Injection moulders running three-plate moulds need the mouldings and the runner removed in one mould opening. The mouldings must be laid flat beside the machine and the runner dropped separately. By hand this is slow and unsafe. We need a take-out robot that stands on top of the fixed platen and reaches down into the open mould.

It works in a fenced cell at 5 to 40 °C, in oil mist and dust, on three shifts. Neither load may drop if power fails. Existing adapter plates take eight M12 screws, in two rows 158 mm apart at 70 mm pitch.

We are a medium-sized automation builder. We weld, cut and bend sheet, turn, mill up to 1.2 m, grind up to 2.5 m, paint and assemble. Suppliers cast, forge, extrude, mould, form and print plastics, harden, plate, and make circuit boards.

| Target | Value |
|---|---|
| Volume | 200 a year |
| Mouldings with tool | 3 kg, centre of mass up to 80 mm from the tool's mounting face |
| Runner | 0.5 kg |
| Vertical stroke | 700 mm |
| Mouldings along the machine, from the front of the base | reach at least 600 mm, travel at least 350 mm |
| Sideways travel | at least 1,300 mm |
| Time in the mould, dry | at most 1.5 s |
| Whole cycle, dry | at most 6 s |
| Repeatability | 0.2 mm |
| Length across the machine | at most 2,500 mm |
| Height above the platen | at most 1,700 mm |
| Mass | at most 250 kg |
| Supply | single-phase 220 V, 2.4 kVA; air at 0.49 MPa |
| Machine signals | EUROMAP 67 |
| Factory cost | at most €10,000 |

**Design reasoning**

**What the mould opening demands**

1. **Two arms.** A 700 mm stroke at 2 m/s and 10 m/s² takes 2/10 + 0.7/2 = 0.55 s. Down and up is 1.1 s. One arm visiting both gaps of the mould would need 2.2 s, so a product arm and a runner arm go in together. That leaves 0.4 s for gripping and stripping.

2. **Single-stage arms.** Telescopic arms would stand lower, but each needs another slide and belt. With single-stage arms the highest point at the upper stop is about 1,510 mm, which the 1,700 mm limit allows.

**Carrying the load out to the drop side**

3. **A leaning pedestal.** The far carriage position is x = 1,818. The beam seat ends at 974, so the overhang is 844 mm. A pedestal rising straight from its foot would end at 556 and make it 1,262 mm, with (1,262/844)³ = 3.3 times the sag. The sides therefore lean toward the drop side. They are 8 mm S235 plates, closed by two webs.

4. **A steel box beam, 180 × 90 × 10 mm.** Its second moment is about 5.9 × 10⁶ mm⁴. The moving parts weigh an estimated 65 kg, so the sag is 638 × 844³/(3 × 210,000 × 5.9 × 10⁶) = 0.10 mm. Aluminium of the same section would sag three times as much. The closed section also resists the roughly 0.3 kN m twist from the extended arms. The price is about 79 kg of beam.

5. **Ground rail seats.** The 2,100 mm beam is too long for our mills. Both seats are ground 0.5 mm deep in one holding. Nine dowels locate the front rail, and the rear rail is set from it. The 20 mm rails stand 128 mm apart, so the twist loads each pair of blocks with about 0.3/0.128 = 2.3 kN.

6. **A hollow crosswise beam, 55 × 100 mm.** An extrusion gives its webs and flat rail face without welding. Two 15 mm rails, 74 mm apart, carry both saddles. The product arm reaches about 695 mm before its limit sensor trips.

**Five axes from one motor size**

7. **Fixed belts, travelling motors.** A 2 m ball screw of 25 mm diameter whirls near 1,000 rpm, which limits a 25 mm lead to about 0.4 m/s. A greased rack above mouldings is unwelcome. An open belt is clamped at both ends, and two idlers lift it round a motor's pulley. For the traverse and crosswise axes the motor rides on the moving part; for the lifts it stays on the saddle and the belt moves with the arm. Fixed crosswise motors would need two looped belts with return pulleys; this way one belt serves both saddles.

8. **Torque and force.** Every linear axis has a 400 W, 1.27 N m servo, limited to 1.7 N m at peak. Gearhead efficiency is taken as 0.95.

| Axis | Gear and pulley travel | Peak force | Speed |
|---|---|---|---|
| Traverse | 9:1, 230 mm a turn | 397 N | 1.15 m/s |
| Crosswise | 5:1, 150 mm a turn | 338 N | 1.5 m/s |
| Vertical | 5:1, 150 mm a turn | 338 N | 2 m/s briefly |

   - Traverse: 397/65 = 6.1 m/s².
   - Product lift: an estimated 10 kg needs 10 × (9.81 + 10) = 198 N.
   - Crosswise: 338 N on an estimated 21 kg gives 16 m/s².
   - Both crosswise drives together pull 676 N on a belt allowed 1,190 N. That leaves 514 N for pretension; whether this keeps the slack side tight has to be worked out, or the drives' torque limit lowered.
   - Only the lifts have spring-applied brakes, since only they can fall.

9. **Unequal arms.** The product arm is 44 × 44 mm and the runner arm 32 × 30 mm, because the runner weighs only 0.5 kg. Both are extrusions with a thick back for rail screws and solid corners for end screws.

**Laying parts flat and holding the runner**

10. **An air-driven wrist.** The plate needs only two positions, 90° apart. A sixth servo would add mass, cable and cost. A 32 mm cylinder pushes with 0.85 × 0.49 × 804 = 335 N. With the plate upright the lever is 22.4 mm, giving 7.5 N m. The tool face is 23 mm from the pin, so lifting at 10 m/s² needs 3 × 19.8 × 0.103 = 6.1 N m. Acetal shoes in the cheeks take the link's side thrust off the rod.

11. **A hooked gripper.** A 25 mm cylinder pulls with 183 N. Each jaw's lever is 10 mm to 45 mm, so each tip presses with 183/2 × 10/45 = 20 N. Hooked teeth add a positive hold.

**Cables, air and stopping**

12. **A cabinet behind the pedestal.** Putting the amplifiers on the carriage would add 3.5 kg of moving mass. The stationary cabinet holds five amplifiers, control board, safety relay and EUROMAP 67 socket. Drag chains carry motor cables, bus and air; an air block in the carriage box splits the supply between the saddles.

13. **Stops at every end.** Each traverse shock absorber takes 59 J. At the motor's rated 3,000 rpm the carriage would bring ½ × 65 × 1.28² = 53 J, and a motor that still pushes in an overrun adds 397 N over 15 mm, or 6 J: nothing would be left. The amplifier therefore holds the traverse to 2,700 rpm. That makes ½ × 65 × 1.15² + 6 = 49 J. The crosswise and vertical axes meet polyurethane buffers. At full speed a saddle brings ½ × 21 × 1.5² = 24 J and a lift ½ × 10 × 2² = 20 J; the buffers' sizes have yet to be checked against that. Absolute encoders remove homing.

**Making 200 a year**

- Pedestal plates, cabinet and covers: laser-cut, then bent or welded. No shape-specific tools are needed.
- Carriage, saddle and drive plates: milled 6061. Gearhead pilots and idler seats are bored together.
- Pulleys: sawn from toothed bar. Idlers and pins: turned.
- End covers: injection-moulded ABS. One shape fits both ends of the traverse beam, so one tool makes 400 a year. The crosswise beam's cap is small and has a tool of its own.
- Hood cheeks: vacuum-formed, because two large injection tools would each make only 200 a year.
- Bought: guides, servos, gearheads, belts, chains, cylinders, valves, sensors and cabinet units.

**Assembly and service**

1. Weld the pedestal, grind its seat and paint it.
2. Hang the wired cabinet and bolt on the beam.
3. Fit dowels, rails, blocks and the chain tray.
4. Fit the carriage with its drive, then the stops and belt; tension this belt and fit the end covers.
5. Add the crosswise beam, saddles and crosswise belt.
6. Run in the arms; fit wrist and gripper.
7. Fit box and chains; connect cables and tubes.
8. Tension the other belts, fit the hood, test the stop circuits and set encoder zeros.

The end covers come off to reach the traverse belt's pull screws. The cabinet lid and hood unscrew. Three M12 eye bolts serve for hoisting and then come out.

**Check against the brief**

| Target | Verdict |
|---|---|
| Volume | The chosen processes suit 200 a year; the working hours per robot have to be added up |
| 3 kg at 80 mm | Met with the plate upright: 6.1 of 7.5 N m at 10 m/s² lift; with it flat, 3 × 8 × 0.103 = 2.5 of 3.0 N m, but only once the control program is limited to 8 m/s² crosswise |
| Runner, 0.5 kg | To be tested on real sprues |
| Vertical stroke | Met: 700 mm, with 5 mm overrun at each end |
| Along the machine | Met by the product arm: about 695 mm reach and 400 mm travel inside the limit sensors, with the other arm at its far end; the runner gripper reaches about 550 mm |
| Sideways | Met: 1,500 mm |
| Time in the mould | To be tested; estimate 1.4 s |
| Dry cycle | To be tested; estimate about 5.2 s |
| Repeatability | To be tested |
| Length | Met: 2,200 mm over the covers, under 2,300 mm with the traverse chain at its far end |
| Height | Met: about 1,510 mm |
| Mass | Met: 220 kg |
| Supply | Voltage and air met; 2.4 kVA to be tested, as the motors alone total 2.0 kW |
| No drop on power failure | To be tested on failing air. Brakes hold the arms (the product lift needs about 0.47 N m at its motor, and brakes of this size hold at least the rated 1.27 N m), latching valves keep wrist and grippers as they are, and the ejectors suck without current. A hanging load pulls with 9.81/19.8, or half, of what it does in a 10 m/s² lift, so it stays up while the air lasts. After that, check valves keep the tool's vacuum, and others ahead of the latching valves stop the ejectors from draining the grippers; how long the loads then hang, also after a brake has stopped a laden arm, must be tested |
| Adapter, EUROMAP 67 | Met: eight M12 clearance holes, in two rows 158 mm apart at 70 mm pitch, and a 50-contact socket |
| Temperature, oil mist, dust, three shifts | To be tested. The cabinet's vents have filters and the guide blocks wipers, but the carriage box has open slots in front and gaps round the crosswise beam, so its IO board needs a protective coating. The life of guides and belts must be calculated |
| Cost | Not costed, so the €10,000 must be checked before release; shared motors, one crosswise belt and the air-driven wrist serve it |

I accept these trade-offs, except the lowered arm's bending, until it is tested, and the last, which stays open:

- Holding the traverse to 2,700 rpm for its absorbers' sake costs about 0.1 s each way. Stronger absorbers would have to be longer, to pass beside the carriage's guide blocks, and would cost sideways travel.
- With the plate flat, the wrist has only 3.0 N m. That limits a full load to 3.0/(3 × 0.103) = 9.7 m/s² crosswise. The control program must therefore hold crosswise starts and stops to 8 m/s² while the plate is turning or flat; this limit isn't in the model yet.
- A lowered product arm bends about 0.5 mm under 30 N, so it must settle before gripping. Whether it does so to within 0.2 mm in the 0.4 s left for gripping and stripping is still open; if not, the arm needs a stiffer section.
- Short screws stretch too little to stay tight by themselves. The button screws, the M5 × 12 screws and the beam's M12 screws therefore have dry nylon patches, which do not attack ABS.
- The belts have no guards and rely on the cell's fence. People also teach and service inside it, so their safety is a need that this design misses: fixed covers must close off the points where belts run onto idlers and pulleys; they add a little moving mass. Their shapes have to be worked out. Under the carriage there are only 30 mm of height, which belt and shock absorbers share; on the saddles the covers must let the belts be threaded and the arms' belt clamps pass.

The model that follows doesn't have these covers yet, and they hold up its release.

design.py (build123d, millimetres) builds the pieces and their assembly, and ends with product, the parts list, where each made piece names the folder of its shop programs. Part 1 of 5:

FILE: design.py
"""Five-servo traverse take-out robot for an injection moulding machine: 700 mm size, product arm and runner arm.

x runs along the traverse beam toward the drop side, the crosswise beam points to -y, and z = 0 is the top of the fixed platen.
Pieces of a saddle or an arm are drawn about the middle of the arm's rail, with y outward, and mirrored for the product side.
"""

import cmath
import math
from collections import defaultdict, namedtuple
from contextlib import contextmanager

from build123d import *


PX, NX, PY, NY, PZ, NZ = (Vector(v) for v in ((1, 0, 0), (-1, 0, 0), (0, 1, 0), (0, -1, 0), (0, 0, 1), (0, 0, -1)))
CUT = Mode.SUBTRACT

# Threads and sheet
PITCH = {3: 0.5, 4: 0.7, 5: 0.8, 6: 1, 8: 1.25, 10: 1.5, 12: 1.75}
CLEAR = {3: 3.4, 4: 4.5, 5: 5.5, 6: 6.6, 8: 9, 12: 13.5}
HEAD_BORE = {4: 8, 5: 9.5, 6: 11, 8: 14.5}
SHEET, BEND_R, BRACKET_T, DECK_T, BACKPLATE_T = 2, 2.5, 3, 4, 5
CLINCH_D, DOWEL_PRESS = 5.4, 0.025  # hole for an M4 self-clinching nut; interference of dowels and bushes

# Pedestal
FOOT_X, FOOT_T = (245, 565), 20
PEDESTAL_Y, PEDESTAL_T, PEDESTAL_TOP = (25, 155), 8, 330
PEDESTAL_LOW, PEDESTAL_HIGH = (268, 556), (412, 1020)
PLATEN_HOLES = [(x, y) for x in range(300, 511, 70) for y in (11, 169)]  # M12 in the open rims, for the adapter plate that suits the machine's platen
GROUND = 0.5  # what the wheel takes off each face that carries the beam or a rail
SEAT_X, SEAT_Z, SEAT_T, WELD_LAND = (426, 974), PEDESTAL_TOP + 1, 20 - GROUND, 7  # ground after welding; the sides stand back along it, for a 5 mm fillet weld
BEAM_BOLTS = [(x, y) for x in (490, 715, 940) for y in (62, 118)]

# Traverse beam
TAIL_X, LENGTH, COVER_DEPTH = 5, 2200, 50
BEAM_X = (TAIL_X + COVER_DEPTH, TAIL_X + LENGTH - COVER_DEPTH)
BEAM_W, BEAM_H, BEAM_Z, BEAM_R = 180, 90, SEAT_Z - GROUND, 15  # hot-finished box section, EN 10210, pressed straight and free of twist within 0.3
BEAM_WALL = 10
BEAM_TOP, BEAM_Y = BEAM_Z + BEAM_H, BEAM_W / 2
TRAVERSE = (-75, 1435)  # between the shock absorbers; 1,500 of it is used
TRAVERSE_RAIL_X, TRAVERSE_RAIL_L, TRAVERSE_RAIL_Y = 117, 1976, (26, 154)
RAIL_SEAT_W = 44  # from each flank; the beam is too long for the mill, so seats and dowels stand for a milled shoulder
RAIL_DOWEL, RAIL_DOWEL_OUT, RAIL_DOWEL_EVERY = (5, 12), 3.5, 4  # the front rail is pressed against a dowel at every fourth screw, and the rear one is set from it
RAIL_Z = BEAM_TOP - GROUND
EYE_SEATS, CROSS_EYE_SEAT = [(620, 118), (1500, 118)], (280, -700)  # M12, for three DIN 580 eye bolts round the centre of gravity; they come out after hoisting
NOSE_WALL, NOSE_GAP, HUMP_W, HUMP_H, DRAFT = 3, 0.05, 90, 45, 0.018
NOSE_PLAY = 1.2  # the cover is screwed up against the beam's underside, and clears its top and flanks by the section's tolerance
NOSE_SCREWS = [(-12, y) for y in (-50, 50)]  # from the beam's end, underneath
NOSE_UNDER = DRAFT * (NOSE_SCREWS[0][0] - 5) - NOSE_GAP - NOSE_WALL
NOSE_SLEEVE = (6, 8, 3.4)  # bore, diameter and length; the screws tighten on these sleeves and not on the plastic
TRAY_X, TRAY_W, TRAY_Z = (1010, 2090), 78, 341
TRAY_SCREWS = [(x, 372) for x in range(1025, 2066, 260)]
REGULATOR_AT = (160, 218, 345)
REGULATOR_SCREWS = [(REGULATOR_AT[0] + x, 400) for x in (-15, 15)]

# Profile rails and blocks, sizes 20 and 15 after ISO 12090-1
RAIL_PITCH = 60
Guide = namedtuple("Guide", "rail_w rail_h screw hole bore bore_depth height width length along across")
GUIDE_20 = Guide(20, 17.5, 5, 6, 9.5, 8.5, 30, 44, 92.2, 50, 32)
GUIDE_15 = Guide(15, 15, 4, 4.5, 7.5, 5.3, 28, 34, 61.4, 26, 26)
GUIDE_15_FLANGED = GUIDE_15._replace(height=24, width=47, along=30, across=38)
BLOCK_GAP, BLOCK_FLANGE = 4.3, 9
BEAM_THREAD_ZONE, ARM_THREAD_ZONE = 0.4, 0.2  # position of the threads under a rail over its whole length: two fifths of the screws' room

# Servo drives: 60 mm frame after IEC 60072, pilot 50, bolt circle 70, shaft 14 with a 5 mm key
FRAME, PILOT, BOLT_CIRCLE, SHAFT, KEY, KEYWAY = 60, 50, 70, 14, 5, 9.3
FRAME_HOLES = [(BOLT_CIRCLE / 2 * math.cos(math.radians(a)), BOLT_CIRCLE / 2 * math.sin(math.radians(a))) for a in (45, 135, 225, 315)]
GEARHEAD_L, STATOR_L, BRAKE_L, ENCODER_L, MOTOR_FLANGE = 64, 72, 27, 23, 7
PLUG_OUT, PLUG_APART = 40, 22
MOTOR_PLATE_T, HUB_FROM, HUB_D, TEETH_FROM, SET_SCREW_AT = 12, 13, 30, 23, 18
MOTOR_TORQUE, MOTOR_RPM, LIFT_RPM, GEAR_EFFICIENCY = 1.27, 3000, 4000, 0.95  # the lifts run over rated speed for a moment; the motors bear 5,000 rpm
TRAVERSE_RPM = 2700  # set in the amplifier, to spare the shock absorbers
TORQUE_LIMIT = 1.7  # set in the amplifiers: both crosswise drives together pull 680 N on a belt that is allowed 1,190; the motors could give 3.8 N m

# Omega belt drives: T10 x 25 on the traverse, T5 x 16 on the other four, after ISO 17396
Omega = namedtuple("Omega", "pitch teeth tip_d ratio belt_w back tooth wheel_w idler_d spread depth bearing screw")
TRAVERSE_DRIVE = Omega(10, 23, 71.4, 9, 25, 2, 2.5, 30, 60, 38, 156, (12, 28, 8, 17.1), 8)
ARM_DRIVE = Omega(5, 30, 46.9, 5, 16, 1, 1.2, 20, 30, 18, 64, (8, 19, 6, 11.5), 5)
PIN_SPIGOT, BEARING_GAP, BEARING_PRESS = 3, 4, 0.01
Clamp = namedtuple("Clamp", "length width height grip plate screw screw_l holes pull pull_depth")  # its screws stand beside the belt
WIDE_CLAMP = Clamp(86, 38, 10, 60, 10, 4, 20, [(x, y) for x in (15, 45) for y in (-15, 15)], 8, 20)
BELT_CLAMP = Clamp(62, 28, 10.5, 40, 5, 3, 16, [(x, y) for x in (10, 30) for y in (-10.5, 10.5)], 6, 16)
POST_L, POST_H, TAKE_UP, TAIL_RELIEF = 16, 22, 6, 1
TOOTH_GAP = 0.56  # of the pitch, in a tooth plate
TRAVERSE_BELT_X, TRAVERSE_BELT_Y, TRAVERSE_BELT_L = 120, 86, 1960
TRAVERSE_POST_SCREWS, CROSS_POST_SCREWS = (-15, 15), (-35, -11)

# End stops
BUFFER, LARGE_BUFFER = (20, 25, 6), (30, 30, 6)  # diameter, length, stud
ABSORBER_D, ABSORBER_BODY, ABSORBER_L, ABSORBER_IN, ABSORBER_STROKE = 20, 73, 105, 18, 15  # takes 59 J; the loaded carriage brings 43 at full speed, and a motor that still pushes adds 6
ABSORBER_NUT = (25, 23, 8)  # diameter, across flats and length; it is round, to pass beside the carriage's blocks

# Sensors: M8 x 1 after IEC 60947-5-2. The encoders are absolute, so no axis has a home dog
SENSOR_D, SENSOR_PITCH, SENSOR_OFF, SENSOR_L, TRAVERSE_SENSOR_L = 8, 1, 4, 30, 50  # SENSOR_OFF: from the face that carries the dogs
OVERRUN = 5  # from each end of a working stroke to its stop; the dogs of traverse and arms trip within it, and stand on their sensors' axes at the stop
LIMIT_AHEAD = 5  # a crosswise limit dog meets its sensor so far before the stop
STRIP_W, STRIP_T, STRIP_END = 10, 3, 15
STRIP_PAST = 10  # at the upper stop an arm's strip still reaches so far below the arm-up sensor

# Carriage and its box
CARRIAGE_X, CARRIAGE_T = (248, 518), 20
CARRIAGE_Z = RAIL_Z + GUIDE_20.height
CARRIAGE_TOP = CARRIAGE_Z + CARRIAGE_T
CARRIAGE_BLOCKS = [(x, y) for x in (290, 476) for y in TRAVERSE_RAIL_Y]
TRAVERSE_BELT_Z = BEAM_TOP + WIDE_CLAMP.plate + TRAVERSE_DRIVE.back
TRAVERSE_MOTOR = (403, TRAVERSE_BELT_Y + TEETH_FROM + TRAVERSE_DRIVE.wheel_w / 2, TRAVERSE_BELT_Z + TRAVERSE_DRIVE.depth)
TONGUE_W, SHOULDER_W, MOTOR_PLATE_SCREWS = 118, 182, (-85, -72, 72, 85)
TRAVERSE_STOP_Y, TRAVERSE_STOP, TRAVERSE_STOP_SCREWS = TRAVERSE_MOTOR[1] - MOTOR_PLATE_T / 2, (62, 25, 26), (36, 53)
BOX_X, BOX_D, BOX_R, BOX_SEAM = (253, 515), 305, 18, 45
BOX_FRONT_TOP, BOX_REAR_TOP, HOOD_TOP, HOOD_LAP = 658, 695, 786, 12
HOOD_EDGE = [(51, BOX_FRONT_TOP), (122, 690), (134, 740), (236, 740), (247, BOX_REAR_TOP)]
HOOD_T, HOOD_GAP, CHEEK_T, CHEEK_DEPTH, CHEEK_R, CHEEK_RECESS, CHEEK_DRAFT = 1, 0.2, 2.2, 26, 12, 3.5, 3
HOOD_SCREWS = [(x, 700) for x in (290, 384, 478)]
FLOOR_SCREWS, FLOOR_LIP_SCREWS = [(335, 152), (490, 152)], [(x, 486) for x in (290, 384, 478)]
BOX_SIDE_SCREWS = [(y, 545) for y in (65, 150)]
VENT_SCREWS = [(y, z) for y in (40, 286) for z in (590, 644)]
EARTH_BAR_SCREWS = [(y, 545) for y in (32, 156)]
LAMP_AT, EARTH_SCREW_AT, CABLE_HOLE_AT, CABLE_HOLE_D = (167, 717), (211, 717), (222, 515), 76
SIDE_HOLES, SIDE_HOLE_D = [(212, 498), (266, 498)], 44
HANGER_SCREWS = [(y, 570) for y in (184, 260)]
TRAVERSE_SENSORS = ZONE_SENSOR, LIMIT_SENSOR = (531, 54), (545, 67)
SENSOR_SCREWS, SENSOR_WIRE_HOLE, WIRE_HOLE_D = [(y, 457) for y in (52, 70)], (60, 505), 14
ZONE_FROM, ZONE_L = 500, 960  # from this traverse on, the arms are beside the machine and may come down
IO_BOARD, IO_BOARD_AT = (130, 80), (125, 625)
IO_PLUGS = {"bus": (46, -32), "runner": (26, -32), "product": (6, -32), "lamp": (-12, -32), "zone": (-28, -32), "limit": (-44, -32)}
AIR_BLOCK_AT, AIR_BLOCK_SCREWS = (415, 222), (-15, 15)
BOARD_T, BOARD_INSET, STANDOFF_L, STANDOFF_D = 2, 4.5, 10, 4.2

# Crosswise beam
CROSS_X, CROSS_Y, CROSS_H = (255, 310), (-875, 178), 100
CROSS_MID, CROSS_TOP = CARRIAGE_TOP + CROSS_H / 2, CARRIAGE_TOP + CROSS_H
CROSS_CENTRE = sum(CROSS_X) / 2
CROSS_WALL, CROSS_BACK, CROSS_WEB = 8, 6, 4
CROSS_RAIL_Y, CROSS_RAIL_L, CROSS_RAIL_Z = -840, 810, (CROSS_MID - 37, CROSS_MID + 37)
CROSS_BOLTS, CROSS_DOWELS = (28, 70, 110, 152), (49, 131)
CROSS_BELT_X, CROSS_BELT_Z, CROSS_BELT_Y, CROSS_BELT_L = 306, CROSS_TOP + BELT_CLAMP.width / 2, -813, 775
CROSS_STOP_X, CROSS_STOP_L, CROSS_STOP_H, CROSS_STOP_SCREWS = 326, 32, 32, [(u, v) for u in (-9, 9) for v in (-8.5, 8.5)]
CAP_WALL, CAP_GAP, CAP_PAD, CAP_LAP, CAP_SCREW_Y = 2.5, 0.4, 12, 22, -864
CAP_OVER = CROSS_H / 2 + CAP_GAP + CAP_WALL + DRAFT * (CAP_SCREW_Y - CROSS_Y[0] + 4)
CROSS_TRAY_Z, CROSS_TRAY_SCREWS = 474, [(y, 490) for y in range(-780, -59, 180)]

# Saddles and arms
Arm = namedtuple("Arm", "name side y cross low foot length depth inner belt_from belt_l bracket_z bracket_v screw")
PRODUCT = Arm("Product", -1, -400, (-300, 117), 410, 345, 1095, 44, -22, 22, 1040, 1063, 96, 5)
RUNNER = Arm("Runner", 1, -254, (-317, 100), 425, 385, 1065, 32, -8, 33, 1010, 1075, 122, 4)
STROKE = 700 + 2 * OVERRUN  # between the buffers
SADDLE_X, SADDLE_T, SADDLE_TOP = CROSS_X[1] + GUIDE_15.height, 15, 663
SADDLE_FACE, SADDLE_MID = SADDLE_X + SADDLE_T, SADDLE_X + SADDLE_T / 2
SADDLE_INNER, SADDLE_WAIST, SADDLE_OUTER = -28, 88, 135
CROSS_BLOCKS, ARM_BLOCKS = (3, 65), (445, 625)
ARM_X, ARM_OUTER, ARM_R = SADDLE_FACE + GUIDE_15_FLANGED.height, 22, 3
ARM_RAIL_LOW, ARM_RAIL_L = 402, 995  # the rail's lower end with the arm at the top of its stroke
ARM_BELT_X, ARM_BELT_Y = 399, ARM_OUTER + BELT_CLAMP.plate + ARM_DRIVE.back
BELT_MID = TEETH_FROM + ARM_DRIVE.wheel_w / 2
LIFT_MOTOR = (ARM_BELT_X - BELT_MID, ARM_BELT_Y + ARM_DRIVE.depth, 629)
CROSS_MOTOR = (CROSS_BELT_X - ARM_DRIVE.depth, 18, CROSS_BELT_Z + BELT_MID)
CROSS_MOTOR_SCREWS = (-18, 18)
DRIVE_BLOCK_SCREWS = [(34, 578), (64, 581), (110, 581), (129, 615)]
DECK_SCREWS = (32, 50, 129)
COVER_X, COVER_INNER, COVER_KNEE, COVER_WAIST = 423, 24, 581, 506
COVER_TOP_SCREWS, COVER_LOW_SCREW = [(365, 55), (365, 129)], 70
LOWER_BUFFER_Y, SADDLE_STOP_L, SADDLE_STOP_SCREWS, SADDLE_BUFFER_Z = 37, 48, (421, 445), 457
STRIKER, STRIKER_SCREWS = (24, 30, 30), [(73, CROSS_MID + s) for s in (-8, 8)]  # behind each saddle, in line with the crosswise buffer
CROSS_SENSOR, APPROACH_SENSOR, LIFT_SENSOR, ARM_UP_SENSOR = (-17, CROSS_MID - 11), (-17, CROSS_MID + 11), (15, 583), (15, 513)
FLAG_W, FLAG_SCREWS = 16, (APPROACH_SENSOR[1], APPROACH_SENSOR[1] + 15)  # the product saddle's flag, which the runner saddle's approach sensor reads
HEAD_T, ARM_FOOT_T, ARM_PLATE_OUT = 8, 10, 47
ARM_STOP_Y, ARM_STOP, ARM_STOP_SCREWS = 7, (40, 24, 42), (7, 19)  # it meets its buffer squarely and keeps the arm from falling through
BRACKET_X, BRACKET_H, BRACKET_SCREWS, TUBE_HOLE_Z = 466, 62, (26, 54), 10
TUBE_HOLE_D = {PRODUCT: 25, RUNNER: 15}
EXIT_HOLE_Z = 34  # above the arm's foot: the lines to wrist or gripper leave through a bush of the runner arm's size
GUSSET_Y = {PRODUCT: 97, RUNNER: 117}
VALVE_SCREWS = {PRODUCT: [(155, 755), (155, 805)], RUNNER: [(260, 728), (260, 768)]}
VACUUM_SWITCHES = [(223, 767), (223, 803)]
TOOL_PORTS, TOOL_SOCKET_Z, UNION_D = [(-3, 35), (3, 60), (-3, 85), (3, 110)], 68, 10
PORT_PLATE, PORT_SCREWS = (42, 18, 127), [(y, z) for y in (-15, 15) for z in (28, 117)]  # width, from and to; it is plumbed outside the arm and then closes the window
PORT_WINDOW, PORT_WINDOW_R = (22, 24, 121, 10), 6.5  # width, from, to and depth

# Wrist, drawn about its pin
WRIST_AT = (ARM_X + PRODUCT.depth / 2, PRODUCT.y - 7, 168)
WRIST_TOP = PRODUCT.foot - ARM_FOOT_T - WRIST_AT[2]
WRIST_Y = PRODUCT.y - WRIST_AT[1]
WRIST_W, WRIST_GAP, WRIST_CHEEK_T, WRIST_HEAD_T, WRIST_PIN, WRIST_BUSH = 38, 36, 6, 12, 8, 10
BUSH_FLANGE, END_PLAY = (15, 1), 0.15
CRANK_Y, CRANK_Z, LINK_L, LINK_T, LINK_PIN = 28, -9, 40, 8, 6  # the crank pin, placed for a longer lever with the plate upright than with it flat
ROD_PIN_Z = math.sqrt(LINK_L**2 - (CRANK_Y - WRIST_Y) ** 2) + CRANK_Z
ROD_TRAVEL = math.sqrt(LINK_L**2 - (CRANK_Z + WRIST_Y) ** 2) + CRANK_Y - ROD_PIN_Z
WRIST_LEVER = CRANK_Y + CRANK_Z * (CRANK_Y - WRIST_Y) / (ROD_PIN_Z - CRANK_Z)  # with the plate upright, where the load's moment is greatest
FLAT_LEVER = -CRANK_Z - CRANK_Y * (CRANK_Z + WRIST_Y) / (ROD_PIN_Z + ROD_TRAVEL - CRANK_Y)  # the shortest, with the plate flat
WRIST_CYLINDER, WRIST_STROKE, WRIST_BORE, WRIST_ROD_D, AIR_PRESSURE, AIR_EFFICIENCY = (84, WRIST_TOP - WRIST_HEAD_T), 45, 32, 12, 0.49, 0.85
WRIST_PORTS = [(-9, 88), (2, 151.5)]  # M5, in the cylinder's back
GUIDE_GROOVE, GROOVE_Z, SHOE_W, SHOE_L = (13.3, 3.5), (12, 81), 13, 16  # width and depth in each cheek; two shoes on the rod's pin take the link's side thrust
CYLINDER_HOLE = 4.3  # ISO 273 fine, to keep the rod in line with the grooves
STOP_BAR_Y, STOP_BAR_Z, STOP_BAR_SCREWS = (-8, -1), (15, 47), [(-4.5, z) for z in (28.5, 42)]
UPRIGHT_STOP, FLAT_STOP, TAIL_Z = (0, 22), (-12.5, 35), 0  # the stop bolts meet the tool plate and the flip block's tail 1 mm before the piston bottoms
WRIST_HEAD_SCREWS = (-11, 11)
CHEEK_SCREWS = [(WRIST_Y - 10, WRIST_TOP - 6), (WRIST_Y + 10, WRIST_TOP - 6), *[(WRIST_Y, z) for _, z in WRIST_PORTS]]
FLIP_FACE, TOOL_PLATE, TOOL_PLATE_SCREWS = 15, (48, 8, 56), [(-10, -11), (10, -11)]
TOOL_HOLES = [(x, z) for x in (-17, 17) for z in (-21, 21)]  # M6 on 34 x 42

# Sprue gripper, drawn about the line between its jaw pins
GRIPPER_AT = (ARM_X + RUNNER.depth / 2, RUNNER.y + (RUNNER.inner + ARM_OUTER) / 2, 232)
GRIPPER_TOP = RUNNER.foot - ARM_FOOT_T - GRIPPER_AT[2]
GRIPPER_BODY, GRIPPER_LOW, JAW_PIVOT, JAW_L, JAW_T, JAW_PIN, GRIP_STROKE = (24, 32, 58), -12, 10, 45, 12.5, 4, 3
GRIP_BORE, GRIP_ROD_D, GRIP_NOSE_D, GRIP_LOCK_Z = 25, 8, 16, 51
CROSS_PIN_L, JAW_TAIL_X = 12, 2.8  # the pin ends inside the jaws' tails, which begin so far from the middle
GRIP_PORTS = [(-40, 16, 70), (0, 14, 112)]  # M5: heading, radius and height
JAW_TEETH, TOOTH_PITCH, TOOTH_BACK = 4, 6, 0.5  # hooked teeth, each set back from the one below it
JAW_OPEN = math.degrees(math.atan(GRIP_STROKE / JAW_PIVOT))

# Drive cabinet behind the pedestal
CABINET_X, CABINET_Y, CABINET_Z, CABINET_LIP = (290, 1030), (PEDESTAL_Y[1], 273), (88, 328), 18
BACKPLATE_Y = CABINET_Y[0] + SHEET + BACKPLATE_T
CABINET_BOLTS = [(400, 118), (540, 118), (470, 297), (880, 297)]
LID_SCREWS = [(x, z) for x in (320, 660, 1000) for z in (CABINET_Z[0] + 11, CABINET_Z[1] - 11)]
STOP_BUTTON_AT, FAN_AT, GLAND_AT, MACHINE_SOCKET_AT, PENDANT_SOCKET_AT, FENCE_SOCKET_AT = (230, 110), (225, 275), (190, 115), (237, 165), (188, 180), (178, 228)
MACHINE_CUT_OUT = (48, 74)  # housing size 32 A, for the 50 contacts of EUROMAP 67
OUTLET_SLOTS, OUTLET_Z, OUTLET_SCREWS = range(890, 991, 10), (230, 290), [(x, z) for x in (880, 1000) for z in (226, 294)]
FAN_SCREWS = [(y, z) for y in (-25, 25) for z in (-25, 25)]
CONTROL_BOARD, CONTROL_BOARD_AT, EARTH_STUD_AT, LID_EARTH_AT = (130, 160), (945, 202), (470, 118), (440, 135)
Unit = namedtuple("Unit", "width height depth places")  # a case with a screw ear above and below
CABINET_UNITS = {
    "Servo amplifier": Unit(53, 126, 90, [(548 + 60 * k, 202) for k in range(5)]),  # the compact kind, with its plugs on its ends
    "Safety relay": Unit(46, 125, 86, [(845, 202)]),
    "Breaker": Unit(36, 76, 65, [(365, 257)]),
    "Contactor": Unit(45, 76, 70, [(425, 257)]),
    "Line filter": Unit(50, 70, 40, [(365, 158)]),
    "Braking resistor": Unit(30, 70, 20, [(425, 158)]),
    "Power supply": Unit(30, 159, 97, [(497, 205)]),
}
MAIN_SWITCH_D = 26
EAR, EAR_T, AMPLIFIER_SOCKET, CABLE_WAY = 7, 3.5, 14, (912, 1000, 197, 247)
CONTROL_PLUGS = {
    "amplifiers": (34, 72), "carriage": (-10, 72), "air": (-44, 72), "safety": (57, 30), "drive power": (57, -34), "supply": (48, -71), "fan": (33, -72), "contactor": (19, -72), "fence": (-2, -72),
    "stop": (-42, -72), "pendant": (-32, -60), "machine safety": (-32, -48), "machine": (-36, -36),
}
PLUG_H = 8

# Drag chains: height, width and pitch of a link; then each chain from its fixed pin to its moving pin
Link = namedtuple("Link", "name height width pitch wall")
WIDE_LINK, MID_LINK, SLIM_LINK = Link("Wide", 35, 55, 65, 2.8), Link("Mid", 30, 45, 58, 2.5), Link("Slim", 20, 30, 49, 2)
SLEEVE_L, SLEEVE_WALL = 30, 5
Chain = namedtuple("Chain", "name link count closing bend on to joint sign fixed moving along rise")
CHAINS = TRAVERSE_CHAIN, PRODUCT_CROSS_CHAIN, RUNNER_CROSS_CHAIN, PRODUCT_CHAIN, RUNNER_CHAIN = (
    Chain("traverse chain", WIDE_LINK, 18, 5, 43, "frame", "carriage", "traverse", 1, (1350, 222, 359.5), (630, 222, 565), (1, 0, 0), (0, 0, 1)),
    Chain("product cross chain", MID_LINK, 10, 4, 39, "carriage", "product saddle", "product cross", -1, (190, -703, 490), (190, -547, 683), (0, -1, 0), (0, 0, 1)),
    Chain("runner cross chain", MID_LINK, 8, 3, 47, "carriage", "runner saddle", "runner cross", -1, (117, -356, 490), (117, -224, 647), (0, -1, 0), (0, 0, 1)),
    Chain("product arm chain", MID_LINK, 13, 9, 41, "product saddle", "product arm", "product lift", 1, (277, -473, 778), (450, -473, 1147), (0, 0, 1), (1, 0, 0)),
    Chain("runner arm chain", SLIM_LINK, 14, 10, 40, "runner saddle", "runner arm", "runner lift", 1, (309, -154, 748), (455, -154, 1150), (0, 0, 1), (1, 0, 0)),
)

# ---------------------------------------------------------------- features

HOLES, SECTIONS = [], []  # the hole table and the bent section of the piece that is being drawn, for its programs


def at(point, z=PZ, x=None):
    """The place whose z axis points along z."""
    return Plane(Vector(point), x_dir=x or (PY if abs(Vector(z).X) > 0.9 else PX), z_dir=z).location


def moved(place, *point):
    return (place * Pos(*point)).position


def turned(place, way):
    return moved(place, *way) - place.position


def outline(corners):
    """A sketch through corners (u, v) or (u, v, radius)."""
    rounds = []
    for before, corner, after in zip(corners[-1:] + corners[:-1], corners, corners[1:] + corners[:1]):
        p, radius = Vector(*corner[:2]), corner[2] if len(corner) > 2 else 0
        if radius:
            a, b = (Vector(*before[:2]) - p).normalized(), (Vector(*after[:2]) - p).normalized()
            half = math.radians(a.get_angle(b)) / 2
            rounds.append((p + a * radius / math.tan(half), p + (a + b).normalized() * radius * (1 / math.sin(half) - 1), p + b * radius / math.tan(half)))
        else:
            rounds.append((p,))
    edges = [Edge.make_three_point_arc(*r) for r in rounds if len(r) == 3]
    edges += [Edge.make_line(a[-1], b[0]) for a, b in zip(rounds, rounds[1:] + rounds[:1]) if (a[-1] - b[0]).length > 1e-5]
    face = Face(Wire(edges))
    return face if face.normal_at().Z > 0 else -face


def oblong(u0, u1, v0, v1, radius=0):
    return [(u0, v0, radius), (u1, v0, radius), (u1, v1, radius), (u0, v1, radius)]


def bent(path, t=SHEET):
    """The section of a sheet whose right-hand face follows path; a corner's third number is its inside radius."""
    near, far = [], []
    SECTIONS.append((path, t))
    for k, corner in enumerate(path):
        p, radius = Vector(*corner[:2]), corner[2] if len(corner) > 2 else BEND_R
        legs = [(Vector(*b[:2]) - Vector(*a[:2])).normalized() for a, b in zip(path[max(k - 1, 0) : k + 1], path[max(k - 1, 0) + 1 : k + 2])]
        a, b = legs[0], legs[-1]
        q = p + PZ.cross(a + b) * t / (1 + a.dot(b))
        radii = (0, 0) if len(legs) == 1 else (radius + t, radius) if a.cross(b).Z > 0 else (radius, radius + t)
        near.append((p.X, p.Y, radii[0]))
        far.append((q.X, q.Y, radii[1]))
    return near + far[::-1]


def slab(axis, start, end, *outlines, mode=Mode.ADD):
    """Extrudes outlines along an axis: they lie in (y, z) for x, in (x, z) for y, and in (x, y) for z."""
    plane, way = {"x": (Plane.YZ.offset(start), PX), "y": (Plane.XZ.offset(-start), PY), "z": (Plane.XY.offset(start), PZ)}[axis]
    extrude([plane * outline(corners) for corners in outlines], amount=abs(end - start), dir=way if end > start else -way, mode=mode)


def block(x0, x1, y0, y1, z0, z1, mode=Mode.ADD):
    with Locations(((x0 + x1) / 2, (y0 + y1) / 2, (z0 + z1) / 2)):
        Box(abs(x1 - x0), abs(y1 - y0), abs(z1 - z0), mode=mode)


def rods(points, way, d, length, mode=Mode.ADD):
    with Locations(*[at(p, way) for p in points]):
        Cylinder(d / 2, length, align=(Align.CENTER, Align.CENTER, Align.MIN), mode=mode)


def turned_body(profile, mode=Mode.ADD):
    """Revolves corners (radius, z) about z."""
    revolve(Plane.XZ * outline(profile), Axis.Z, mode=mode)


def holes(points, face, d, depth, kind="drill", pitch=0, lead=0):
    """Holes into the face that looks along face; lead is the chamfer at the mouth."""
    rods(points, -face, d, depth, CUT)
    if lead:
        with Locations(*[at(p, -face) for p in points]):
            Cone(d / 2 + lead, d / 2, lead, align=(Align.CENTER, Align.CENTER, Align.MIN), mode=CUT)
    HOLES.extend(dict(at=Vector(p), face=face, d=d, depth=depth, kind=kind, pitch=pitch, lead=lead) for p in points)


def tapped(points, face, d, depth, blind=False, pitch=0):
    pitch = pitch or PITCH[d]
    if blind:
        rods(points, -face, d - pitch, depth + 3 * pitch, CUT)
    holes(points, face, d, depth, "blind tap" if blind else "tap", pitch)


def screw_holes(points, face, d, depth, sink=0):
    holes(points, face, CLEAR[d], depth)
    if sink:
        holes(points, face, HEAD_BORE[d], sink, "counterbore")


def nut_holes(points, face):
    holes(points, face, CLINCH_D, SHEET, "size")


def mirrored(plane):
    mirror(about=plane, mode=Mode.REPLACE)
    for hole in HOLES:
        hole.update({key: hole[key] - plane.z_dir * 2 * hole[key].dot(plane.z_dir) for key in ("at", "face")})


def handed(arm):
    """The product side is the runner side's mirror image."""
    if arm.side < 0:
        mirrored(Plane.XZ)


def on_x(x, points):
    return [(x, y, z) for y, z in points]


def on_y(y, points):
    return [(x, y, z) for x, z in points]


def on_z(z, points):
    return [(x, y, z) for x, y in points]


def around(centres, du, dv):
    """Four points du by dv apart about each centre."""
    return [(u + i * du / 2, v + k * dv / 2) for u, v in centres for i in (-1, 1) for k in (-1, 1)]


def rail_holes(length):
    count = int((length - 20) // RAIL_PITCH) + 1
    return [(length - (count - 1) * RAIL_PITCH) / 2 + k * RAIL_PITCH for k in range(count)]


def board_holes(size, centre=(0, 0)):
    return around([centre], size[0] - 2 * BOARD_INSET, size[1] - 2 * BOARD_INSET)


def sleeve_holes(link):
    """The screws of a chain end: how far from its pin, and to each side."""
    return [(-link.height / 2 - SLEEVE_L / 2, side * (link.width / 2 - 9)) for side in (-1, 1)]


def chain_place(chain, pin):
    return at(pin, chain.rise, chain.along)


def chain_screws(chain, pin, side):
    """Where the screws enter the sleeve at that pin; side 1 is its face toward the moving run."""
    return [moved(chain_place(chain, pin), u, v, side * (chain.link.height / 2 + 1)) for u, v in sleeve_holes(chain.link)]


def outward(arm, points):
    """Points of the robot as a saddle or an arm sees them."""
    return [Vector(p.X, (p.Y - arm.y) * arm.side, p.Z) for p in points]


def lift_range(arm):
    top = arm.low - BUFFER[1] - arm.foot
    return top - STROKE, top


def arm_stop_z(arm):
    return SADDLE_TOP + LARGE_BUFFER[1] - lift_range(arm)[0]


def arm_rail_z(arm):
    return ARM_RAIL_LOW - lift_range(arm)[1]


def strip_holes(length):
    count = math.ceil((length - 2 * STRIP_END) / 200)
    return [STRIP_END + k * (length - 2 * STRIP_END) / count for k in range(count + 1)]


def arm_corners(arm):
    """The four screws in each end of an arm."""
    return around([(ARM_X + arm.depth / 2, (arm.inner + ARM_OUTER) / 2)], arm.depth - 3 * arm.screw + 3, ARM_OUTER - arm.inner - 3 * arm.screw + 3)


def idler_centres(drive):
    return [(drive.depth - drive.idler_d / 2, side * drive.spread) for side in (-1, 1)]


BEAM_ENDS = [at((BEAM_X[1], BEAM_Y, BEAM_Z), PZ, PX), at((BEAM_X[0], BEAM_Y, BEAM_Z), PZ, NX)]
TRAVERSE_STOPS = [
    at((TRAVERSE_MOTOR[0] + way.X * (TONGUE_W / 2 + ABSORBER_L - ABSORBER_IN) + end, TRAVERSE_STOP_Y, BEAM_TOP), PZ, way) for end, way in zip(TRAVERSE, (NX, PX))
]
TRAVERSE_POSTS = [
    at((TRAVERSE_BELT_X - WIDE_CLAMP.length + WIDE_CLAMP.grip, TRAVERSE_BELT_Y, BEAM_TOP), PZ, NX),
    at((TRAVERSE_BELT_X + TRAVERSE_BELT_L + WIDE_CLAMP.length - WIDE_CLAMP.grip + TAKE_UP, TRAVERSE_BELT_Y, BEAM_TOP), PZ, PX),
]
TRAVERSE_PULL_H, CROSS_PULL_X = WIDE_CLAMP.plate + TRAVERSE_DRIVE.back / 2, CROSS_BELT_X + ARM_DRIVE.back / 2  # each pull screw lies in line with its belt's cords
CROSS_POSTS = [
    CROSS_BELT_Y - BELT_CLAMP.length + BELT_CLAMP.grip - POST_L / 2,
    CROSS_BELT_Y + CROSS_BELT_L + BELT_CLAMP.length - BELT_CLAMP.grip + TAKE_UP + POST_L / 2,
]
CROSS_STOPS = [arm.y + end + arm.side * (SADDLE_WAIST + LARGE_BUFFER[1] + CROSS_STOP_L / 2) for arm, end in ((PRODUCT, PRODUCT.cross[0]), (RUNNER, RUNNER.cross[1]))]
TRAVERSE_DOGS = [(LIMIT_SENSOR[0] + s, LIMIT_SENSOR[1]) for s in TRAVERSE]  # screw heads for the limit sensor
ZONE_STRIP = Pos(ZONE_SENSOR[0] + ZONE_FROM, ZONE_SENSOR[1], BEAM_TOP)
CROSS_DOGS = [(arm.y + arm.side * (CROSS_SENSOR[0] - LIMIT_AHEAD) + arm.cross[arm is RUNNER], CROSS_SENSOR[1]) for arm in (PRODUCT, RUNNER)]  # each beyond the other saddle's reach
ARM_UP_L = LIFT_SENSOR[1] - ARM_UP_SENSOR[1] + STRIP_PAST  # the strip says 'arm up' over the top 70 mm of the stroke, and its upper end is the upper limit dog
ARM_CHAIN = {PRODUCT: PRODUCT_CHAIN, RUNNER: RUNNER_CHAIN}
CROSS_CHAIN = {PRODUCT: PRODUCT_CROSS_CHAIN, RUNNER: RUNNER_CROSS_CHAIN}
ARM_PULL = (ARM_BELT_X, ARM_BELT_Y - ARM_DRIVE.back / 2)


# ---------------------------------------------------------------- pedestal and traverse beam

WELD_RELIEF = [(SEAT_X[1] + WELD_LAND, PEDESTAL_TOP), (SEAT_X[1], PEDESTAL_TOP - WELD_LAND), (SEAT_X[0], PEDESTAL_TOP - WELD_LAND), (SEAT_X[0] - WELD_LAND, PEDESTAL_TOP)]
PEDESTAL_SIDE = [(PEDESTAL_LOW[0], FOOT_T), (PEDESTAL_LOW[1], FOOT_T), (PEDESTAL_HIGH[1], PEDESTAL_TOP), *WELD_RELIEF, (PEDESTAL_HIGH[0], PEDESTAL_TOP)]
HEEL_SLOPE, KNEE_SLOPE = (Vector(high - low, 0, PEDESTAL_TOP - FOOT_T) for low, high in zip(PEDESTAL_LOW, PEDESTAL_HIGH))
WEB_W = PEDESTAL_Y[1] - PEDESTAL_Y[0] - 2 * PEDESTAL_T
RAIL_SEATS = [(0, RAIL_SEAT_W), (BEAM_W - RAIL_SEAT_W, BEAM_W)]
RAIL_DOWELS = [(TRAVERSE_RAIL_X + s, TRAVERSE_RAIL_Y[0] + (GUIDE_20.rail_w + RAIL_DOWEL[0]) / 2) for s in rail_holes(TRAVERSE_RAIL_L)[::RAIL_DOWEL_EVERY]]
BEAM_SOLE = (SEAT_X[0] - WELD_LAND, SEAT_X[1] + WELD_LAND)


def make_foot_plate():
    with BuildPart() as p:
        slab("z", 0, FOOT_T, oblong(*FOOT_X, 0, BEAM_W, 4))
        screw_holes(on_z(FOOT_T, PLATEN_HOLES), PZ, 12, FOOT_T)
    return p.part


def make_pedestal_front():
    with BuildPart() as p:
        slab("y", PEDESTAL_Y[0], PEDESTAL_Y[0] + PEDESTAL_T, PEDESTAL_SIDE)
    return p.part


def make_pedestal_rear():
    with BuildPart() as p:
        slab("y", PEDESTAL_Y[1] - PEDESTAL_T, PEDESTAL_Y[1], PEDESTAL_SIDE)
        tapped(on_y(PEDESTAL_Y[1], CABINET_BOLTS), PY, 8, PEDESTAL_T)
    return p.part


def make_heel_web():
    with BuildPart() as p:
        slab("z", 0, PEDESTAL_T, oblong(4, 341, -WEB_W / 2, WEB_W / 2))
    return p.part


def make_knee_web():
    with BuildPart() as p:
        slab("z", 0, PEDESTAL_T, oblong(0, 545, -WEB_W / 2, WEB_W / 2))
    return p.part


def make_beam_seat():
    with BuildPart() as p:
        slab("z", SEAT_Z - SEAT_T, SEAT_Z, oblong(*SEAT_X, BEAM_Y - WEB_W / 2, BEAM_Y + WEB_W / 2))
        tapped(on_z(SEAT_Z, BEAM_BOLTS), PZ, 12, SEAT_T)
    return p.part


def make_traverse_beam():
    with BuildPart() as p:
        slab("x", *BEAM_X, oblong(0, BEAM_W, BEAM_Z, BEAM_TOP, BEAM_R))
        slab("x", *BEAM_X, oblong(BEAM_WALL, BEAM_W - BEAM_WALL, BEAM_Z + BEAM_WALL, BEAM_TOP - BEAM_WALL, BEAM_R - BEAM_WALL), mode=CUT)
        slab("x", *BEAM_X, *[oblong(*seat, RAIL_Z, BEAM_TOP) for seat in RAIL_SEATS], mode=CUT)
        slab("x", *BEAM_SOLE, oblong(0, BEAM_W, BEAM_Z, SEAT_Z), mode=CUT)
        tapped([(TRAVERSE_RAIL_X + s, y, RAIL_Z) for y in TRAVERSE_RAIL_Y for s in rail_holes(TRAVERSE_RAIL_L)], PZ, 5, BEAM_WALL - GROUND)
        holes(on_z(RAIL_Z, RAIL_DOWELS), PZ, RAIL_DOWEL[0] - DOWEL_PRESS, BEAM_WALL - GROUND, "ream", lead=0.3)
        holes(on_z(BEAM_TOP, BEAM_BOLTS), PZ, 22, BEAM_WALL)  # way in for the pedestal bolts and their key
        screw_holes(on_z(SEAT_Z, BEAM_BOLTS), NZ, 12, BEAM_WALL - GROUND)
        tapped(on_z(BEAM_TOP, EYE_SEATS), PZ, 12, BEAM_WALL)
        tapped([moved(stop, s, 0, 0) for stop in TRAVERSE_STOPS for s in TRAVERSE_STOP_SCREWS], PZ, 8, BEAM_WALL)
        tapped([moved(post, POST_L / 2, s, 0) for post in TRAVERSE_POSTS for s in TRAVERSE_POST_SCREWS], PZ, 6, BEAM_WALL)
        tapped(on_z(BEAM_TOP, TRAVERSE_DOGS), PZ, 5, BEAM_WALL)
        tapped([moved(ZONE_STRIP, s, 0, 0) for s in strip_holes(ZONE_L)], PZ, 3, BEAM_WALL)
        tapped(on_y(BEAM_W, TRAY_SCREWS + REGULATOR_SCREWS), PY, 5, BEAM_WALL)
        tapped([moved(end, x, y, 0) for end in BEAM_ENDS for x, y in NOSE_SCREWS], NZ, 5, BEAM_WALL)
    return p.part


def sensor_strip(length):
    with BuildPart() as p:
        block(0, length, -STRIP_W / 2, STRIP_W / 2, 0, STRIP_T)
        holes([(s, 0, STRIP_T) for s in strip_holes(length)], PZ, CLEAR[3], STRIP_T, lead=(SUNK_HEAD[0] - CLEAR[3]) / 2)
    return p.part


def make_zone_strip():
    return sensor_strip(ZONE_L)


def make_arm_up_strip():
    return sensor_strip(ARM_UP_L)


def drafted(side, half_w, start, end, radius):
    """A body with that outline in (x, z), whose flanks lean in toward +x and have round edges."""
    with BuildPart() as p:
        slab("y", -2 * half_w, 2 * half_w, side)
        slab("z", -LENGTH, LENGTH, [(x, s * (half_w - DRAFT * x)) for x, s in ((start - 1, -1), (end + 1, -1), (end + 1, 1), (start - 1, 1))], mode=Mode.INTERSECT)
        flanks = [face for face in p.faces().filter_by(GeomType.PLANE) if abs(face.normal_at().Y) > 0.9]
        fillet([e for face in flanks for e in face.edges() if e.center().X > start + 1], radius)
    return p.part


def nose_body(inset):
    """The end cover's outside, or its room, drawn on past its mouth; x = 0 is the beam's end."""
    under, out, start, tip, top = NOSE_GAP + NOSE_WALL - inset, NOSE_PLAY + NOSE_WALL - inset, -100 - inset, COVER_DEPTH - inset, BEAM_H + HUMP_H - inset
    shell = [(start, DRAFT * start - under), (tip, DRAFT * tip - under, 43 - inset), (tip, BEAM_H + out - DRAFT * tip, 36 - inset), (start, BEAM_H + out - DRAFT * start)]
    hump = [(start, 40), (30 - inset, 50), (40 - 1.7 * inset, BEAM_H - 5, 12 - inset), (-26 - inset / 2, top, 35 - inset), (start, top - DRAFT * (start + 26))]
    return drafted(shell, BEAM_Y + out, start, tip, 8 - inset) + drafted(hump, HUMP_W / 2 - inset, start, tip, 8 - inset)


def nose_offcut():
    """What lies behind the rim: the hump reaches further back than the flanks, and each flank is scalloped."""
    with BuildPart() as p:
        slab("y", -BEAM_W, BEAM_W, [(-120, -20), (-58, -20), (-58, BEAM_H + 7), (-86, BEAM_H + 9), (-86, 2 * BEAM_H), (-120, 2 * BEAM_H)])
        rods([(-66, -BEAM_W, 41)], PY, 66, 2 * BEAM_W)
    return p.part


def make_nose_cover():
    outside, room, offcut = nose_body(0), nose_body(NOSE_WALL), nose_offcut()
    with BuildPart() as p:
        add(outside)
        add([room, offcut], mode=CUT)
        holes([(x, y, NOSE_UNDER) for x, y in NOSE_SCREWS], NZ, NOSE_SLEEVE[1], NOSE_WALL + 0.5)
    return p.part


def make_traverse_stop():
    length, width, height = TRAVERSE_STOP
    with BuildPart() as p:
        slab("z", 0, height, oblong(0, length, -width / 2, width / 2, 1))
        screw_holes([(s, 0, height) for s in TRAVERSE_STOP_SCREWS], PZ, 8, height, 9)
        tapped([(0, 0, height / 2)], NX, ABSORBER_D, ABSORBER_IN + 2.5, blind=True, pitch=1.5)
    return p.part


def make_traverse_belt_post():
    with BuildPart() as p:
        slab("z", 0, POST_H, oblong(0, POST_L, -23, 23, 2))
        screw_holes([(POST_L / 2, s, POST_H) for s in TRAVERSE_POST_SCREWS], PZ, 6, POST_H, 7)
        screw_holes([(POST_L, 0, TRAVERSE_PULL_H)], PX, WIDE_CLAMP.pull, POST_L)
    return p.part


def make_traverse_tray():
    with BuildPart() as p:
        slab("x", *TRAY_X, bent([(BEAM_W, TRAY_Z + 42), (BEAM_W, TRAY_Z - SHEET), (BEAM_W + TRAY_W, TRAY_Z - SHEET), (BEAM_W + TRAY_W, TRAY_Z + 20)]))
        screw_holes(on_y(BEAM_W + SHEET, TRAY_SCREWS), PY, 5, SHEET)
        screw_holes(chain_screws(TRAVERSE_CHAIN, TRAVERSE_CHAIN.fixed, -1), PZ, 4, SHEET)
    return p.part


def make_regulator_bracket():
    x, y, z = REGULATOR_AT
    with BuildPart() as p:
        slab("x", x - 28, x + 28, bent([(BEAM_W, z + 63), (BEAM_W, z + 25), (y + 28, z + 25)], BRACKET_T))
        screw_holes(on_y(BEAM_W + BRACKET_T, REGULATOR_SCREWS), PY, 5, BRACKET_T)
        holes([(x, y, z + 25 + BRACKET_T)], PZ, 30.5, BRACKET_T)  # for the regulator's M30 panel thread
    return p.part


# ---------------------------------------------------------------- drive cabinet


def unit_screws(unit):
    return [(x, z + side * (unit.height / 2 + EAR)) for x, z in unit.places for side in (-1, 1)]


def shifted(centre, points):
    return [(centre[0] + u, centre[1] + v) for u, v in points]


SOCKETS = {"Machine socket": MACHINE_SOCKET_AT, "Pendant socket": PENDANT_SOCKET_AT}
SOCKET_SCREWS = {"Machine socket": around([(0, 0)], 42, 92), "Pendant socket": [(0, -18), (0, 18)]}
SOCKET_NUTS = [s for name, centre in SOCKETS.items() for s in shifted(centre, SOCKET_SCREWS[name])]


def make_cabinet_shell():
    (y0, y1), (z0, z1) = CABINET_Y, CABINET_Z
    with BuildPart() as p:
        slab("x", CABINET_X[0] + SHEET, CABINET_X[1] - SHEET, bent([(y1, z1 - CABINET_LIP), (y1, z1), (y0, z1), (y0, z0), (y1, z0), (y1, z0 + CABINET_LIP)]))
        slab("z", z1 - SHEET, z1, oblong(*CABLE_WAY, 8), mode=CUT)  # cable way to the tray
        screw_holes(on_y(y0 + SHEET, CABINET_BOLTS), PY, 8, SHEET)
        nut_holes(on_y(y1, LID_SCREWS), PY)
    return p.part


def make_cabinet_inlet_end():
    x = CABINET_X[0]
    with BuildPart() as p:
        slab("x", x, x + SHEET, oblong(*CABINET_Y, *CABINET_Z, BEND_R + SHEET))
        slab("x", x, x + SHEET, *[oblong(FAN_AT[0] - 19, FAN_AT[0] + 19, FAN_AT[1] + s - 2.5, FAN_AT[1] + s + 2.5, 2.5) for s in range(-24, 25, 8)], mode=CUT)
        slab("x", x, x + SHEET, oblong(*[c + s * side / 2 for c, side in zip(MACHINE_SOCKET_AT, MACHINE_CUT_OUT) for s in (-1, 1)], 2), mode=CUT)
        holes([(x, *PENDANT_SOCKET_AT)], NX, 22.5, SHEET)
        holes([(x, *GLAND_AT)], NX, 16.2, SHEET)
        holes([(x, *FENCE_SOCKET_AT)], NX, 12.2, SHEET)
        screw_holes(on_x(x, shifted(FAN_AT, FAN_SCREWS)), NX, 4, SHEET)
        nut_holes(on_x(x, SOCKET_NUTS), NX)
    return p.part


def make_cabinet_button_end():
    with BuildPart() as p:
        slab("x", CABINET_X[1] - SHEET, CABINET_X[1], oblong(*CABINET_Y, *CABINET_Z, BEND_R + SHEET))
        holes([(CABINET_X[1], *STOP_BUTTON_AT)], PX, 16.2, SHEET)  # 16 mm panel hole, IEC 60947-5-1
    return p.part


def make_cabinet_lid():
    y = CABINET_Y[1]
    with BuildPart() as p:
        slab("y", y, y + SHEET, oblong(CABINET_X[0] + 2, CABINET_X[1] - 2, CABINET_Z[0] + 2, CABINET_Z[1] - 2, 4))
        slab("y", y, y + SHEET, *[oblong(x - 2, x + 2, *OUTLET_Z, 2) for x in OUTLET_SLOTS], mode=CUT)  # air outlet
        holes(on_y(y + SHEET, CABINET_UNITS["Breaker"].places), PY, MAIN_SWITCH_D + 1, SHEET)  # for the main switch's knob
        screw_holes(on_y(y + SHEET, LID_SCREWS + OUTLET_SCREWS + [LID_EARTH_AT]), PY, 4, SHEET)
    return p.part


def make_backplate():
    with BuildPart() as p:
        slab("y", BACKPLATE_Y - BACKPLATE_T, BACKPLATE_Y, oblong(CABINET_X[0] + 40, CABINET_X[1] - 14, CABINET_Z[0] + CABINET_LIP + 1, CABINET_Z[1] - CABINET_LIP - 1, 4))
        screw_holes(on_y(BACKPLATE_Y, CABINET_BOLTS), PY, 8, BACKPLATE_T)
        tapped(on_y(BACKPLATE_Y, [s for unit in CABINET_UNITS.values() for s in unit_screws(unit)] + [EARTH_STUD_AT]), PY, 4, BACKPLATE_T)
        holes(on_y(BACKPLATE_Y, board_holes(CONTROL_BOARD, CONTROL_BOARD_AT)), PY, STANDOFF_D, BACKPLATE_T, "size")
    return p.part


def circuit_board(size):
    with BuildPart() as p:
        slab("z", 0, BOARD_T, oblong(-size[0] / 2, size[0] / 2, -size[1] / 2, size[1] / 2))
        holes(on_z(BOARD_T, board_holes(size)), PZ, 3.2, BOARD_T)
    return p.part


def make_control_board():
    return circuit_board(CONTROL_BOARD)


def make_io_board():
    return circuit_board(IO_BOARD)


# ---------------------------------------------------------------- pulleys, idlers and belt clamps


def pulley_section(drive):
    """The toothed bar's outline: T profile after ISO 17396."""
    tip, corners = drive.tip_d / 2, []
    for k in range(drive.teeth):
        for r, across in ((tip, -0.32), (tip - drive.tooth - 0.5, -0.19), (tip - drive.tooth - 0.5, 0.19), (tip, 0.32)):
            corner = cmath.rect(r, 2 * math.pi * k / drive.teeth + across * drive.pitch / r)
            corners.append((corner.real, corner.imag))
    return corners


def pulley_profile(drive):
    end, bore, rim = TEETH_FROM + drive.wheel_w, SHAFT / 2, drive.tip_d / 2 + 0.5
    return [(bore + 0.5, HUB_FROM), (HUB_D / 2 - 0.5, HUB_FROM), (HUB_D / 2, HUB_FROM + 0.5), (HUB_D / 2, TEETH_FROM), (rim, TEETH_FROM), (rim, end), (bore + 0.5, end), (bore, end - 0.5), (bore, HUB_FROM + 0.5)]


def pulley(drive):
    with BuildPart() as p:
        turned_body(pulley_profile(drive))
        slab("z", 0, 2 * (TEETH_FROM + drive.wheel_w), pulley_section(drive), mode=Mode.INTERSECT)
        block(0, KEYWAY, -KEY / 2, KEY / 2, HUB_FROM, TEETH_FROM + drive.wheel_w, CUT)  # keyway, DIN 6885, broached JS9 for the h9 key: no backlash when the drive reverses
        tapped([(HUB_D / 2, 0, SET_SCREW_AT)], PX, 4, HUB_D / 2 - SHAFT / 2)
    return p.part

def idler_profile(drive):
    """A smooth wheel with a rim at each side, and a shoulder between its two bearing seats."""
    _, outer, width, _ = drive.bearing
    r, rim, seat = drive.idler_d / 2, drive.idler_d / 2 + drive.back / 2 + 1, (outer - BEARING_PRESS) / 2
    z0, z1, lane = TEETH_FROM, TEETH_FROM + drive.wheel_w, (drive.wheel_w - drive.belt_w - 1) / 2
    return [(seat + 0.4, z0), (rim, z0), (rim, z0 + lane), (r, z0 + lane), (r, z1 - lane), (rim, z1 - lane), (rim, z1), (seat + 0.4, z1), (seat, z1 - 0.4),
            (seat, z0 + width + BEARING_GAP), (seat - 1, z0 + width + BEARING_GAP), (seat - 1, z0 + width), (seat, z0 + width), (seat, z0 + 0.4)]


def idler_pin_end(drive):
    return TEETH_FROM + 2 * drive.bearing[2] + BEARING_GAP


def idler_pin_profile(drive):
    """Spigot, foot, collar for the inner ring, and the sliding seat; its screw runs through it and clamps both inner rings."""
    seat, end, hole = drive.bearing[0] / 2, idler_pin_end(drive) - 0.2, CLEAR[drive.screw] / 2
    spigot, foot, collar, z0 = seat + 0.98, seat + 4, seat + 1.2, MOTOR_PLATE_T - PIN_SPIGOT + 0.5
    return [(hole, z0), (spigot - 0.4, z0), (spigot, z0 + 0.4), (spigot, MOTOR_PLATE_T), (foot, MOTOR_PLATE_T), (foot, TEETH_FROM - 2), (collar, TEETH_FROM - 2), (collar, TEETH_FROM),
            (seat - 0.005, TEETH_FROM), (seat - 0.005, end - 0.4), (seat - 0.4, end), (hole, end)]


def revolved(profile):
    with BuildPart() as p:
        turned_body(profile)
    return p.part


def make_traverse_pulley():
    return pulley(TRAVERSE_DRIVE)


def make_pulley():
    return pulley(ARM_DRIVE)


def make_traverse_idler():
    return revolved(idler_profile(TRAVERSE_DRIVE))


def make_idler():
    return revolved(idler_profile(ARM_DRIVE))


def make_traverse_idler_pin():
    return revolved(idler_pin_profile(TRAVERSE_DRIVE))


def make_idler_pin():
    return revolved(idler_pin_profile(ARM_DRIVE))


def drive_holes(drive, place=Location()):
    """Pilot bore, gearhead screws and idler seats in a motor plate."""
    front = turned(place, PZ)
    holes([place.position], -front, PILOT, MOTOR_PLATE_T, "bore", lead=0.8)
    screw_holes([moved(place, x, y, MOTOR_PLATE_T) for x, y in FRAME_HOLES], front, 5, MOTOR_PLATE_T)
    seats = [moved(place, x, y, MOTOR_PLATE_T) for x, y in idler_centres(drive)]
    holes(seats, front, drive.bearing[0] + 2, PIN_SPIGOT, "seat", lead=0.3)
    return seats, front


def belt_clamp(clamp, drive):
    """x = 0 is the belt's end and z = 0 its back. The tail steps down to slide on the beam or arm, and takes the pull screw in line with the cords."""
    tail, sole = clamp.grip - clamp.length, -drive.back - clamp.plate
    with BuildPart() as p:
        slab("y", -clamp.width / 2, clamp.width / 2, [(tail, sole), (-TAIL_RELIEF, sole), (-TAIL_RELIEF, 0), (clamp.grip, 0), (clamp.grip, clamp.height), (tail, clamp.height)])
        screw_holes(on_z(clamp.height, clamp.holes), PZ, clamp.screw, clamp.height)
        tapped([(tail, 0, -drive.back / 2)], NX, clamp.pull, clamp.pull_depth, blind=True)
    return p.part


def tooth_plate(clamp, drive):
    with BuildPart() as p:
        slab("z", -drive.back - clamp.plate, -drive.back, oblong(0, clamp.grip, -clamp.width / 2, clamp.width / 2))
        middles = [(k + 0.5) * drive.pitch for k in range(clamp.grip // drive.pitch)]
        slab("z", -drive.back - drive.tooth, -drive.back, *[oblong(s - TOOTH_GAP * drive.pitch / 2, s + TOOTH_GAP * drive.pitch / 2, -clamp.width, clamp.width) for s in middles], mode=CUT)
        tapped(on_z(-drive.back - clamp.plate, clamp.holes), NZ, clamp.screw, clamp.plate)
    return p.part


def make_traverse_belt_clamp():
    return belt_clamp(WIDE_CLAMP, TRAVERSE_DRIVE)


def make_belt_clamp():
    return belt_clamp(BELT_CLAMP, ARM_DRIVE)


def make_traverse_tooth_plate():
    return tooth_plate(WIDE_CLAMP, TRAVERSE_DRIVE)


def make_tooth_plate():
    return tooth_plate(BELT_CLAMP, ARM_DRIVE)


# ---------------------------------------------------------------- carriage and its box

CARRIAGE_SCREWS = around(CARRIAGE_BLOCKS, GUIDE_20.along, GUIDE_20.across)
AIR_BLOCK_FEET = [(AIR_BLOCK_AT[0], AIR_BLOCK_AT[1] + s) for s in AIR_BLOCK_SCREWS]
MOTOR_PLATE_FEET = [(TRAVERSE_MOTOR[0] + s, TRAVERSE_MOTOR[1] - MOTOR_PLATE_T / 2) for s in MOTOR_PLATE_SCREWS]


def make_carriage_plate():
    x, y, _ = TRAVERSE_MOTOR
    half = [(73, 66, 7), (73, 108, 7), (TONGUE_W / 2 + 6, 109, 1), (TONGUE_W / 2 + 6, y + 5, 7)]
    window = [(x + u, *c) for u, *c in half] + [(x - u, *c) for u, *c in half[::-1]]
    with BuildPart() as p:
        slab("z", CARRIAGE_Z, CARRIAGE_TOP, oblong(*CARRIAGE_X, 0, BEAM_W, 5))
        slab("z", CARRIAGE_Z, CARRIAGE_TOP, window, mode=CUT)  # for the idlers
        screw_holes(on_z(CARRIAGE_TOP, CARRIAGE_SCREWS), PZ, 5, CARRIAGE_T, 9)
        screw_holes(on_z(CARRIAGE_Z, MOTOR_PLATE_FEET), NZ, 6, CARRIAGE_T, 7)
        tapped([(CROSS_CENTRE, s, CARRIAGE_TOP) for s in CROSS_BOLTS], PZ, 8, CARRIAGE_T)
        holes([(CROSS_CENTRE, s, CARRIAGE_TOP) for s in CROSS_DOWELS], PZ, 8 - DOWEL_PRESS, CARRIAGE_T, "ream", lead=0.4)
        tapped(on_z(CARRIAGE_TOP, FLOOR_SCREWS), PZ, 5, 12, blind=True)
        tapped(on_x(CARRIAGE_X[1], SENSOR_SCREWS), PX, 4, 9, blind=True)
    return p.part


def make_traverse_motor_plate():
    """Drawn about the gearhead's face, x downward; its tongue hangs through the carriage and meets the shock absorbers."""
    shoulder, toe = TRAVERSE_MOTOR[2] - CARRIAGE_TOP, TRAVERSE_MOTOR[2] - BEAM_TOP - 4
    half = [(-36, 36, 8), (40, 36, 20), (shoulder - 28, SHOULDER_W / 2, 6), (shoulder, SHOULDER_W / 2), (shoulder, TONGUE_W / 2, 4.5), (toe, TONGUE_W / 2, 1)]
    with BuildPart() as p:
        slab("z", 0, MOTOR_PLATE_T, half + [(c[0], -c[1], *c[2:]) for c in half[::-1]])
        tapped(*drive_holes(TRAVERSE_DRIVE), TRAVERSE_DRIVE.screw, MOTOR_PLATE_T)
        tapped([(shoulder, s, MOTOR_PLATE_T / 2) for s in MOTOR_PLATE_SCREWS], PX, 6, 15, blind=True)
    return p.part


def make_sensor_bracket():
    with BuildPart() as p:
        slab("y", ZONE_SENSOR[1] - 10, LIMIT_SENSOR[1] + 10, bent([(LIMIT_SENSOR[0] + 10, CARRIAGE_TOP), (CARRIAGE_X[1], CARRIAGE_TOP), (CARRIAGE_X[1], CARRIAGE_Z)]))
        screw_holes(on_x(CARRIAGE_X[1] + SHEET, SENSOR_SCREWS), PX, 4, SHEET)
        holes(on_z(CARRIAGE_TOP, TRAVERSE_SENSORS), PZ, SENSOR_D + 0.5, SHEET)
    return p.part
